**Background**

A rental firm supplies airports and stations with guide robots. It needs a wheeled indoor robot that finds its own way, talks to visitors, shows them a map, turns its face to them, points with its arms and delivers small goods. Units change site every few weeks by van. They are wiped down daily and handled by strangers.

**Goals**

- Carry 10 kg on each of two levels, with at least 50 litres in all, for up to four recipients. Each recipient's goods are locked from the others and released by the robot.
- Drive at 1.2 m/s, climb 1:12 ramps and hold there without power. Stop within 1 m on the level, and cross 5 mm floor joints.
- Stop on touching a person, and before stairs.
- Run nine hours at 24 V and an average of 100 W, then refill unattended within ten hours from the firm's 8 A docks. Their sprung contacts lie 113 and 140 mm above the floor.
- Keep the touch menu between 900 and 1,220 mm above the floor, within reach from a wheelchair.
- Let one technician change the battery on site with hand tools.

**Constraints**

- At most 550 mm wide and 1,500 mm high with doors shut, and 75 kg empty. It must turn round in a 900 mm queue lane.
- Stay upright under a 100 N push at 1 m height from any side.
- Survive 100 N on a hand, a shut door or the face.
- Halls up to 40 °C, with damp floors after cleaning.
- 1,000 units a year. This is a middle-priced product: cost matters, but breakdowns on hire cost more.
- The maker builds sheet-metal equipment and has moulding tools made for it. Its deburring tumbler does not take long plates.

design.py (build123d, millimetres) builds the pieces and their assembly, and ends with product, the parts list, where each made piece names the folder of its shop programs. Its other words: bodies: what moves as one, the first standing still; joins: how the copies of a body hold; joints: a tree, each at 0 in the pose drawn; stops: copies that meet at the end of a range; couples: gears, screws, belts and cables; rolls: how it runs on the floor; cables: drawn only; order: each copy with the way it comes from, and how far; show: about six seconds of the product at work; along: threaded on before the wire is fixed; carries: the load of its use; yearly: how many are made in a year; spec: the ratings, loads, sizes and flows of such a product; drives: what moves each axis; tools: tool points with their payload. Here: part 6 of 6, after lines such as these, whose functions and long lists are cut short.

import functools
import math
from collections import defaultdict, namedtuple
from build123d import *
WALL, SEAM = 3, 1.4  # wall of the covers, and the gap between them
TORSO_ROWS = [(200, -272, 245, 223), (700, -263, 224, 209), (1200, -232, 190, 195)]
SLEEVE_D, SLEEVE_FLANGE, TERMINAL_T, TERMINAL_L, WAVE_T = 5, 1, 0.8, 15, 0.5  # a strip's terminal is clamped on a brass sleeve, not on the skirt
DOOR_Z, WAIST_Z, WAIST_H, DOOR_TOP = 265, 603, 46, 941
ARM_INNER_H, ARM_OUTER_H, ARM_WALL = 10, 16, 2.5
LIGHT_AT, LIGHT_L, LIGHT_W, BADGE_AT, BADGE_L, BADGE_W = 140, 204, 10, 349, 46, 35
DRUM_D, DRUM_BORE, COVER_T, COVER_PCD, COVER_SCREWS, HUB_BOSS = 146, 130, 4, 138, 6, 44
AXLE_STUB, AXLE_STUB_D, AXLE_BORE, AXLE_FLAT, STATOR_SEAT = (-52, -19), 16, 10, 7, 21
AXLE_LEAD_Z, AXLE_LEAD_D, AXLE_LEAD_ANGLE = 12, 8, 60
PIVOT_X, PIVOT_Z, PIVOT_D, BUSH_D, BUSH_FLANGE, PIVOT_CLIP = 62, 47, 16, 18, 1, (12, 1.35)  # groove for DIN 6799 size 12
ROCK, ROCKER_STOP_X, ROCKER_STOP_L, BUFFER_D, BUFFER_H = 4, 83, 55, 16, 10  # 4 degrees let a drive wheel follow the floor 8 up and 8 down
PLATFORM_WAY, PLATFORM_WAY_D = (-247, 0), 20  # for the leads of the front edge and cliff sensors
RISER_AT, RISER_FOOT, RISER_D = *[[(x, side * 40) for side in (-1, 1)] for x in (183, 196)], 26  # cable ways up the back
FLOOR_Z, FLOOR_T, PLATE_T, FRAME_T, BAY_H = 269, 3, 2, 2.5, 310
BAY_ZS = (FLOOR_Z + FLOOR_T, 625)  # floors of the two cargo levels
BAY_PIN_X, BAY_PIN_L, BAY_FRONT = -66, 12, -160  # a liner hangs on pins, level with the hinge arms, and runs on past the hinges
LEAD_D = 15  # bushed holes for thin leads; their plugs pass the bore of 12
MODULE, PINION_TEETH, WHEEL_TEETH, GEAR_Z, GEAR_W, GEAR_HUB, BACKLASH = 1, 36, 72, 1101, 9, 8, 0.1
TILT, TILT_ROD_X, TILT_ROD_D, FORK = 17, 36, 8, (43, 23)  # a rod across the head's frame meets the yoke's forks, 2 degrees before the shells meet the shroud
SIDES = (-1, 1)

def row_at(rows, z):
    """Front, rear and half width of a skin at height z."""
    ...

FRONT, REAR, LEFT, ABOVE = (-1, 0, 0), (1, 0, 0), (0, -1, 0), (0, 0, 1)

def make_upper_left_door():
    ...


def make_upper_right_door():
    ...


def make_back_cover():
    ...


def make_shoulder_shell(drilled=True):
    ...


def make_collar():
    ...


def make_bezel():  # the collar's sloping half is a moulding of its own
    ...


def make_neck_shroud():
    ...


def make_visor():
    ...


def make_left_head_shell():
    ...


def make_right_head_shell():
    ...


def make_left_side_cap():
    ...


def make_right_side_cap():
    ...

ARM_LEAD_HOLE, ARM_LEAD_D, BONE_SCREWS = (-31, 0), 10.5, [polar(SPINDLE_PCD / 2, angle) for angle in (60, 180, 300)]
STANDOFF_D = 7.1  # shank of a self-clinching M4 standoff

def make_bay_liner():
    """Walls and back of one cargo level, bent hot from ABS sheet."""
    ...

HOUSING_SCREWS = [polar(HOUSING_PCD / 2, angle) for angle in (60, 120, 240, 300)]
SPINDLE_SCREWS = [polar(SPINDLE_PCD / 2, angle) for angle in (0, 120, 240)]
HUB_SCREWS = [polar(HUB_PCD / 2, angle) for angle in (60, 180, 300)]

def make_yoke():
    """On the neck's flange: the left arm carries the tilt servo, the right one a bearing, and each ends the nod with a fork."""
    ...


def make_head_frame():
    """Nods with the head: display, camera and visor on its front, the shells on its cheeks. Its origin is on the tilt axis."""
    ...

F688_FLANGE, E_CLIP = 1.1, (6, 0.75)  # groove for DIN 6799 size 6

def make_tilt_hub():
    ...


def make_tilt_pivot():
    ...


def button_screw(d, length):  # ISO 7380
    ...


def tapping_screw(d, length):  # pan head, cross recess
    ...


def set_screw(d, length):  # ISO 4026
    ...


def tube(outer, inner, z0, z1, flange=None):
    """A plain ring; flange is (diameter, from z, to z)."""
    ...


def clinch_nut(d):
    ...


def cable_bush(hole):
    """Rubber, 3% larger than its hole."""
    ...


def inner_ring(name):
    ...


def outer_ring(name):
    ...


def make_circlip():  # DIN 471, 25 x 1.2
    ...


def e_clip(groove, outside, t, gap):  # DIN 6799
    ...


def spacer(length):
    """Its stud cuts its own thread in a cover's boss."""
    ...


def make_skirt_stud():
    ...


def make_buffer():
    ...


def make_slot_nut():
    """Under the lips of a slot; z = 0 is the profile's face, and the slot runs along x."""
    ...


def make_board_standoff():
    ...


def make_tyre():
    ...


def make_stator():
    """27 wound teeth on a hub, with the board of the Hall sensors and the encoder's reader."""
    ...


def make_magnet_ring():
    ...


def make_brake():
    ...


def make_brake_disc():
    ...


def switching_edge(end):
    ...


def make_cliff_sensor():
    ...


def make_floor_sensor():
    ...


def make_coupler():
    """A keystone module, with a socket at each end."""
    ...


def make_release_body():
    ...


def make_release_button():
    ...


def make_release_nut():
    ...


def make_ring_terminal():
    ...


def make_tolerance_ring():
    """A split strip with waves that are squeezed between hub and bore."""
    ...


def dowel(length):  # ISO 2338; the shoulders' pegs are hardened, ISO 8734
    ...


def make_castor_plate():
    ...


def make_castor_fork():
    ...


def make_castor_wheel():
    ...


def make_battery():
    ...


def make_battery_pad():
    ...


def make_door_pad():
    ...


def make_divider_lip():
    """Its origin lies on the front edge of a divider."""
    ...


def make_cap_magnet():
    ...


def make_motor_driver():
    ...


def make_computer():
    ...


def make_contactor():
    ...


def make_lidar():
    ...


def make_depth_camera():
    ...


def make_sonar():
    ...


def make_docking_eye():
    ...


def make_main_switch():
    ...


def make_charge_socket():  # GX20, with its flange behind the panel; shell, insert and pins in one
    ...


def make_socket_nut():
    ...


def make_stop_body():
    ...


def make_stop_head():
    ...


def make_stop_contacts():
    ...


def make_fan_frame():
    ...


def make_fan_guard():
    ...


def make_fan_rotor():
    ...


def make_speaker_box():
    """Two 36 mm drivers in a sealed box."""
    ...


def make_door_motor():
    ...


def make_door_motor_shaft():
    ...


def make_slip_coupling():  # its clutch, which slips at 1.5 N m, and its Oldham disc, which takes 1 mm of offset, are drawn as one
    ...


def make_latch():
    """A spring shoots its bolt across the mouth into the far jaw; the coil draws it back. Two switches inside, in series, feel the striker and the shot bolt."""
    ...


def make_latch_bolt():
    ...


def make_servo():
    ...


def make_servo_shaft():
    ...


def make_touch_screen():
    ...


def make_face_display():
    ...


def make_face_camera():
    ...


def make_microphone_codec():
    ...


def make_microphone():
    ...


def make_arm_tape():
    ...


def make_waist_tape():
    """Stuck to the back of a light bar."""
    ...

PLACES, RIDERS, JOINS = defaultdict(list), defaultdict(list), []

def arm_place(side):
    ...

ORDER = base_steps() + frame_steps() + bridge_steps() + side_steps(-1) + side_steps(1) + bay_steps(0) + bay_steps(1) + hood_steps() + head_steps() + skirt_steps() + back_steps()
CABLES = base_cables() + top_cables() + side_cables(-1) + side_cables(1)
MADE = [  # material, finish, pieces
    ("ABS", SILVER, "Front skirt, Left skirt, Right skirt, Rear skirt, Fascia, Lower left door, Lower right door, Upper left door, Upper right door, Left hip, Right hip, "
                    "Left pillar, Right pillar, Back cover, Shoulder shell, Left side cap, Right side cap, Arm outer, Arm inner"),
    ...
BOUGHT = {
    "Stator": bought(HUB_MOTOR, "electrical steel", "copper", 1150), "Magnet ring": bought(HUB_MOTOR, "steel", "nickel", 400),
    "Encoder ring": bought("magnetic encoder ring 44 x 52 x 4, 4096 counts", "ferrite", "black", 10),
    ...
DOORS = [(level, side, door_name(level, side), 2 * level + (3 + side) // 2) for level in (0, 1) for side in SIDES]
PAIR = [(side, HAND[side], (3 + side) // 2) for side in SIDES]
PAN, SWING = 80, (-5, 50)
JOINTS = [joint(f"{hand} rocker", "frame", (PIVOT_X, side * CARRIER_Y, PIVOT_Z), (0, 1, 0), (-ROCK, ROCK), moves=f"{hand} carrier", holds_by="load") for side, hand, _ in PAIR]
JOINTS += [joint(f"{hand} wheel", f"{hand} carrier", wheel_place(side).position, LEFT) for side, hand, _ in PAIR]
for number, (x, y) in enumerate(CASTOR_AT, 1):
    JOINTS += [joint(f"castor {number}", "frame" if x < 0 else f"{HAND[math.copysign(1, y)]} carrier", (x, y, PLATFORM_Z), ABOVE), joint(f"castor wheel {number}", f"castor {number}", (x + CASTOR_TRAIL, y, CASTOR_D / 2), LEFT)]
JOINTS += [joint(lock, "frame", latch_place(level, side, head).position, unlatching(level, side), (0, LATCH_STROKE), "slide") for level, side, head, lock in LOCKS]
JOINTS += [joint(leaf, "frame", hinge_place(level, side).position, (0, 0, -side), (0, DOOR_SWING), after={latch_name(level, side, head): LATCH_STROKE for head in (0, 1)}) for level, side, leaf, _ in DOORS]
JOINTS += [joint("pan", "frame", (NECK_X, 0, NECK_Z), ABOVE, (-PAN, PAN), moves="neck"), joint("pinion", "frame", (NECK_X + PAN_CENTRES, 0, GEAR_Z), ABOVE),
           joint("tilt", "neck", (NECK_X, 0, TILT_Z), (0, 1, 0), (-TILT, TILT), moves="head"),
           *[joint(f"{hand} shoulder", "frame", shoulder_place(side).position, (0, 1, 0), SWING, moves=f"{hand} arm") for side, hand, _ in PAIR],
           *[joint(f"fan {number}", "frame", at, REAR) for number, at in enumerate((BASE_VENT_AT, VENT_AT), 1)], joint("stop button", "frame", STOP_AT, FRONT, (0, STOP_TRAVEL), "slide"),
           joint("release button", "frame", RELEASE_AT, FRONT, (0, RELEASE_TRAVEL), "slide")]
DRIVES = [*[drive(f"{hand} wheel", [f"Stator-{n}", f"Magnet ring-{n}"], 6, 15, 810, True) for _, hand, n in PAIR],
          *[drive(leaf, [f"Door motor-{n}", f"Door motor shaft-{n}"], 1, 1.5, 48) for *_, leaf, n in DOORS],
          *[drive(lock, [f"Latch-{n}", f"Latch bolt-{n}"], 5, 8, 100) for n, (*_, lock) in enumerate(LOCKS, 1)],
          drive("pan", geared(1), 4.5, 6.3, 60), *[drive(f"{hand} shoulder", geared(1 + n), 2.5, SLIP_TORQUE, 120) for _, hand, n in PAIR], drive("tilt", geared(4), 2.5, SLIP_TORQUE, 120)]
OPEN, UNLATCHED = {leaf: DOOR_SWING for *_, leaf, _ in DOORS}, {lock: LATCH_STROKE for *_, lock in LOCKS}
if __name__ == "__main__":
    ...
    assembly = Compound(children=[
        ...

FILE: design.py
        *[place * make_bay_liner() for place in PLACES["Bay liner"]],  # Bay liner
        PLACES["Upper left door"][0] * make_upper_left_door(),  # Upper left door-1
        PLACES["Upper right door"][0] * make_upper_right_door(),  # Upper right door-1
        PLACES["Bezel"][0] * make_bezel(),  # Bezel-1
        PLACES["Shoulder shell"][0] * make_shoulder_shell(),  # Shoulder shell-1
        PLACES["Collar"][0] * make_collar(),  # Collar-1
        PLACES["Neck shroud"][0] * make_neck_shroud(),  # Neck shroud-1
        PLACES["Yoke"][0] * make_yoke(),  # Yoke-1
        PLACES["Tilt hub"][0] * make_tilt_hub(),  # Tilt hub-1
        PLACES["Head frame"][0] * make_head_frame(),  # Head frame-1
        PLACES["Visor"][0] * make_visor(),  # Visor-1
        PLACES["Tilt pivot"][0] * make_tilt_pivot(),  # Tilt pivot-1
        PLACES["Left head shell"][0] * make_left_head_shell(),  # Left head shell-1
        PLACES["Left side cap"][0] * make_left_side_cap(),  # Left side cap-1
        PLACES["Right head shell"][0] * make_right_head_shell(),  # Right head shell-1
        PLACES["Right side cap"][0] * make_right_side_cap(),  # Right side cap-1
        PLACES["Back cover"][0] * make_back_cover(),  # Back cover-1
        *[place * clinch_nut(6) for place in PLACES["M6 clinch nut"]],  # M6 clinch nut
        *[place * clinch_nut(5) for place in PLACES["M5 clinch nut"]],  # M5 clinch nut
        *[place * clinch_nut(4) for place in PLACES["M4 clinch nut"]],  # M4 clinch nut
        *[place * make_castor_plate() for place in PLACES["Castor plate"]],  # Castor plate
        *[place * make_castor_fork() for place in PLACES["Castor fork"]],  # Castor fork
        *[place * make_castor_wheel() for place in PLACES["Castor wheel"]],  # Castor wheel
        *[place * tube(AXLE_LEAD_D + 0.15, AXLE_LEAD_D - 1, 5, 14.5) for place in PLACES["Lead sleeve"]],  # Lead sleeve
        *[place * cable_bush(AXLE_BORE) for place in PLACES["Axle bush"]],  # Axle bush
        *[place * make_brake() for place in PLACES["Brake"]],  # Brake
        *[place * make_brake_disc() for place in PLACES["Brake disc"]],  # Brake disc
        PLACES["Front edge"][0] * switching_edge(-1),  # Front edge-1
        PLACES["Rear edge"][0] * switching_edge(1),  # Rear edge-1
        *[place * make_cliff_sensor() for place in PLACES["Cliff sensor"]],  # Cliff sensor
        *[place * tube(SLEEVE_D, 3.2, -WALL, SLEEVE_FLANGE, (8, 0, SLEEVE_FLANGE)) for place in PLACES["Contact sleeve"]],  # Contact sleeve
        *[place * make_ring_terminal() for place in PLACES["Ring terminal"]],  # Ring terminal
        *[place * tube(7, 3.2, 0, WAVE_T) for place in PLACES["Wave washer"]],  # Wave washer
        *[place * make_tolerance_ring() for place in PLACES["Tolerance ring"]],  # Tolerance ring
        *[place * dowel(8) for place in PLACES["Dowel 4x8"]],  # Dowel 4x8
        *[place * dowel(12) for place in PLACES["Dowel 4x12"]],  # Dowel 4x12
        PLACES["Microphone codec"][0] * make_microphone_codec(),  # Microphone codec-1
        *[place * cable_bush(LEAD_D) for place in PLACES["Small cable bush"]],  # Small cable bush
        *[place * make_stator() for place in PLACES["Stator"]],  # Stator
        *[place * outer_ring("6003") for place in PLACES["6003 outer ring"]],  # 6003 outer ring
        *[place * inner_ring("6003") for place in PLACES["6003 inner ring"]],  # 6003 inner ring
        *[place * tube(52, HUB_BOSS + 0.05, 6, 10) for place in PLACES["Encoder ring"]],  # Encoder ring
        *[place * make_magnet_ring() for place in PLACES["Magnet ring"]],  # Magnet ring
        *[place * make_tyre() for place in PLACES["Tyre"]],  # Tyre
        *[place * tube(BUSH_D + 0.04, PIVOT_D + 0.02, -11, BUSH_FLANGE, (24, 0, BUSH_FLANGE)) for place in PLACES["Rocker bush"]],  # Rocker bush
        *[place * e_clip(PIVOT_CLIP[0], 23, 1.3, 10.4) for place in PLACES["Rocker clip"]],  # Rocker clip
        *[place * make_buffer() for place in PLACES["Buffer"]],  # Buffer
        *[place * make_skirt_stud() for place in PLACES["Skirt stud"]],  # Skirt stud
        *[place * spacer(8) for place in PLACES["Spacer 8"]],  # Spacer 8
        *[place * spacer(10) for place in PLACES["Spacer 10"]],  # Spacer 10
        *[place * spacer(15) for place in PLACES["Spacer 15"]],  # Spacer 15
        *[place * spacer(20) for place in PLACES["Spacer 20"]],  # Spacer 20
        *[place * spacer(25) for place in PLACES["Spacer 25"]],  # Spacer 25
        *[place * spacer(30) for place in PLACES["Spacer 30"]],  # Spacer 30
        *[place * spacer(35) for place in PLACES["Spacer 35"]],  # Spacer 35
        *[place * spacer(40) for place in PLACES["Spacer 40"]],  # Spacer 40
        PLACES["Platform bush"][0] * cable_bush(PLATFORM_WAY_D),  # Platform bush-1
        PLACES["Floor sensor"][0] * make_floor_sensor(),  # Floor sensor-1
        PLACES["Coupler"][0] * make_coupler(),  # Coupler-1
        PLACES["Release body"][0] * make_release_body(),  # Release body-1
        PLACES["Release button"][0] * make_release_button(),  # Release button-1
        PLACES["Release nut"][0] * make_release_nut(),  # Release nut-1
        *[place * make_sonar() for place in PLACES["Sonar"]],  # Sonar
        *[place * make_docking_eye() for place in PLACES["Docking eye"]],  # Docking eye
        PLACES["Motor driver"][0] * make_motor_driver(),  # Motor driver-1
        *[place * make_board_standoff() for place in PLACES["Board standoff"]],  # Board standoff
        PLACES["Contactor"][0] * make_contactor(),  # Contactor-1
        *[place * clinch_nut(3) for place in PLACES["M3 clinch nut"]],  # M3 clinch nut
        *[place * cable_bush(RISER_D) for place in PLACES["Cable bush"]],  # Cable bush
        PLACES["Lidar"][0] * make_lidar(),  # Lidar-1
        *[place * make_computer() for place in PLACES["Computer"]],  # Computer
        *[place * make_depth_camera() for place in PLACES["Depth camera"]],  # Depth camera
        *[place * make_fan_frame() for place in PLACES["Fan frame"]],  # Fan frame
        *[place * make_fan_rotor() for place in PLACES["Fan rotor"]],  # Fan rotor
        *[place * make_fan_guard() for place in PLACES["Fan guard"]],  # Fan guard
        PLACES["Main switch"][0] * make_main_switch(),  # Main switch-1
        PLACES["Charge socket"][0] * make_charge_socket(),  # Charge socket-1
        PLACES["Socket nut"][0] * make_socket_nut(),  # Socket nut-1
        PLACES["Battery"][0] * make_battery(),  # Battery-1
        PLACES["Battery pad"][0] * make_battery_pad(),  # Battery pad-1
        *[place * make_door_pad() for place in PLACES["Door pad"]],  # Door pad
        *[place * make_divider_lip() for place in PLACES["Divider lip"]],  # Divider lip
        *[place * make_slot_nut() for place in PLACES["Slot nut"]],  # Slot nut
        *[place * tube(STANDOFF_D, 4, 0, BAY_PIN_L) for place in PLACES["Liner pin"]],  # Liner pin
        *[place * tube(4, 3, -5, 0) for place in PLACES["Insert"]],  # Insert
        *[place * make_waist_tape() for place in PLACES["Waist tape"]],  # Waist tape
        *[place * outer_ring("F688") for place in PLACES["F688 outer ring"]],  # F688 outer ring
        *[place * inner_ring("F688") for place in PLACES["F688 inner ring"]],  # F688 inner ring
        *[place * make_latch() for place in PLACES["Latch"]],  # Latch
        *[place * make_latch_bolt() for place in PLACES["Latch bolt"]],  # Latch bolt
        *[place * e_clip(E_CLIP[0], 12, 0.7, 5.3) for place in PLACES["E-clip"]],  # E-clip
        *[place * make_slip_coupling() for place in PLACES["Slip coupling"]],  # Slip coupling
        *[place * make_door_motor() for place in PLACES["Door motor"]],  # Door motor
        *[place * make_door_motor_shaft() for place in PLACES["Door motor shaft"]],  # Door motor shaft
        *[place * make_servo() for place in PLACES["Servo"]],  # Servo
        *[place * make_servo_shaft() for place in PLACES["Servo shaft"]],  # Servo shaft
        *[place * outer_ring("6805") for place in PLACES["6805 outer ring"]],  # 6805 outer ring
        *[place * inner_ring("6805") for place in PLACES["6805 inner ring"]],  # 6805 inner ring
        *[place * make_circlip() for place in PLACES["Circlip"]],  # Circlip
        *[place * make_speaker_box() for place in PLACES["Speaker box"]],  # Speaker box
        *[place * make_arm_tape() for place in PLACES["Arm tape"]],  # Arm tape
        PLACES["Touch screen"][0] * make_touch_screen(),  # Touch screen-1
        PLACES["Face display"][0] * make_face_display(),  # Face display-1
        PLACES["Face camera"][0] * make_face_camera(),  # Face camera-1
        *[place * make_microphone() for place in PLACES["Microphone"]],  # Microphone
        *[place * tube(12, 4.3, -1, 0) for place in PLACES["Keeper"]],  # Keeper
        *[place * make_cap_magnet() for place in PLACES["Cap magnet"]],  # Cap magnet
        PLACES["Stop button body"][0] * make_stop_body(),  # Stop button body-1
        PLACES["Stop button head"][0] * make_stop_head(),  # Stop button head-1
        PLACES["Stop button nut"][0] * tube(29, 22, -6, 0),  # Stop button nut-1
        PLACES["Stop button contacts"][0] * make_stop_contacts(),  # Stop button contacts-1
        *[place * button_screw(3, 6) for place in PLACES["M3x6 screw"]],  # M3x6 screw
        *[place * button_screw(3, 8) for place in PLACES["M3x8 screw"]],  # M3x8 screw
        *[place * button_screw(3, 10) for place in PLACES["M3x10 screw"]],  # M3x10 screw
        *[place * button_screw(4, 6) for place in PLACES["M4x6 screw"]],  # M4x6 screw
        *[place * button_screw(4, 8) for place in PLACES["M4x8 screw"]],  # M4x8 screw
        *[place * button_screw(4, 10) for place in PLACES["M4x10 screw"]],  # M4x10 screw
        *[place * button_screw(4, 12) for place in PLACES["M4x12 screw"]],  # M4x12 screw
        *[place * button_screw(4, 14) for place in PLACES["M4x14 screw"]],  # M4x14 screw
        *[place * button_screw(4, 20) for place in PLACES["M4x20 screw"]],  # M4x20 screw
        *[place * button_screw(4, 35) for place in PLACES["M4x35 screw"]],  # M4x35 screw
        *[place * button_screw(5, 8) for place in PLACES["M5x8 screw"]],  # M5x8 screw
        *[place * button_screw(5, 10) for place in PLACES["M5x10 screw"]],  # M5x10 screw
        *[place * button_screw(5, 12) for place in PLACES["M5x12 screw"]],  # M5x12 screw
        *[place * button_screw(5, 16) for place in PLACES["M5x16 screw"]],  # M5x16 screw
        *[place * button_screw(6, 10) for place in PLACES["M6x10 screw"]],  # M6x10 screw
        *[place * button_screw(6, 12) for place in PLACES["M6x12 screw"]],  # M6x12 screw
        *[place * button_screw(6, 16) for place in PLACES["M6x16 screw"]],  # M6x16 screw
        *[place * button_screw(6, 25) for place in PLACES["M6x25 screw"]],  # M6x25 screw
        *[place * button_screw(6, 40) for place in PLACES["M6x40 screw"]],  # M6x40 screw
        *[place * tapping_screw(2.9, 9.5) for place in PLACES["2.9x9.5 screw"]],  # 2.9x9.5 screw
        *[place * tapping_screw(4.2, 25) for place in PLACES["4.2x25 screw"]],  # 4.2x25 screw
        *[place * set_screw(4, 5) for place in PLACES["M4x5 set screw"]],  # M4x5 set screw
        *[place * set_screw(4, 6) for place in PLACES["M4x6 set screw"]],  # M4x6 set screw
        *[place * set_screw(6, 12) for place in PLACES["M6x12 set screw"]],  # M6x12 set screw
        *[place * set_screw(6, 16) for place in PLACES["M6x16 set screw"]],  # M6x16 set screw
    ])

product = {
    "name": "Guide and delivery robot",
    "yearly": 1000,
    "pieces": {name: {"folder": name.lower().replace(" ", "_"), "material": material, "finish": finish} for material, finish, names in MADE for name in names.split(", ")} | BOUGHT,
    "bodies": dict(RIDERS),
    "joins": JOINS,
    "joints": JOINTS,
    "stops": [{"joint": f"{hand} rocker", "at": way * ROCK, "between": [f"{arm}-{n}", f"Buffer-{n + 1 - way}"]} for _, hand, n in PAIR for way, arm in ((1, "Carrier"), (-1, "Castor arm"))]
             + [{"joint": "tilt", "at": way * TILT, "between": ["Tilt rod-1", "Yoke-1"]} for way in SIDES]
             + [{"joint": leaf, "at": 0, "between": [f"{leaf.capitalize()}-1", f"Door pad-{4 * level + (3 - side) // 2}"]} for level, side, leaf, _ in DOORS],
    "couples": [{"follows": "pinion", "drive": "pan", "ratio": -WHEEL_TEETH / PINION_TEETH, "between": ["Pan pinion-1", "Pan wheel-1"]}],
    "rolls": {"along": list(FRONT), "wheels": [[f"{hand} wheel", f"Tyre-{n}"] for _, hand, n in PAIR] + [[f"castor wheel {n}", f"Castor wheel-{n}"] for n in range(1, 5)]},
    "drives": DRIVES,
    "cables": CABLES,
    "order": ORDER,
    "show": [{"move": {"roll": 500, "left shoulder": 20, "right shoulder": 20}, "seconds": 1.2},
             {"move": {"pan": 60, "tilt": 12, "left shoulder": SWING[1], "right shoulder": 0}, "light": True, "seconds": 1.1},
             {"move": {"pan": -40, "tilt": 0, "left shoulder": 0, "right shoulder": SWING[1]}, "seconds": 1.6},
             {"move": {"pan": 0, "tilt": -10, "right shoulder": 0} | UNLATCHED, "seconds": 0.8},
             {"move": {"tilt": 0} | OPEN, "seconds": 2.1}],
    "carries": [{"on": [floor], "newtons": 100} for floor in ("Floor plate-1", "Shelf plate-1")],
    "tools": [{"on": floor, "at": [0, 0, z + BAY_H / 3], "payload_kg": 10} for floor, z in zip(("Floor plate-1", "Shelf plate-1"), BAY_ZS)],
    "spec": {"grams": 60000, "volts": 24, "watts": 100, "run_hours": 9,
             "loads": [{"on": "Arm outer-1", "newtons": 100, "way": list(LEFT), "at": list((arm_place(-1) * Pos(BADGE_AT, 0, ARM_OUTER_H)).position)},  # a visitor's hand
                       {"on": "Lower left door-1", "newtons": 100, "way": list(FRONT), "at": [row_at(TORSO_ROWS, DOOR_Z)[0] + WALL, -50, DOOR_Z + 5]},  # fingers under a locked door
                       {"on": "Lower left door-1", "newtons": 100, "way": list(FRONT), "at": [row_at(TORSO_ROWS, BAY_ZS[0] + BAY_H)[0] + WALL, -10, BAY_ZS[0] + BAY_H - 12]},  # and at its head
                       {"on": "Upper left door-1", "newtons": 100, "way": list(REAR)}, {"on": "Visor-1", "newtons": 100, "way": list(REAR)}]},
}
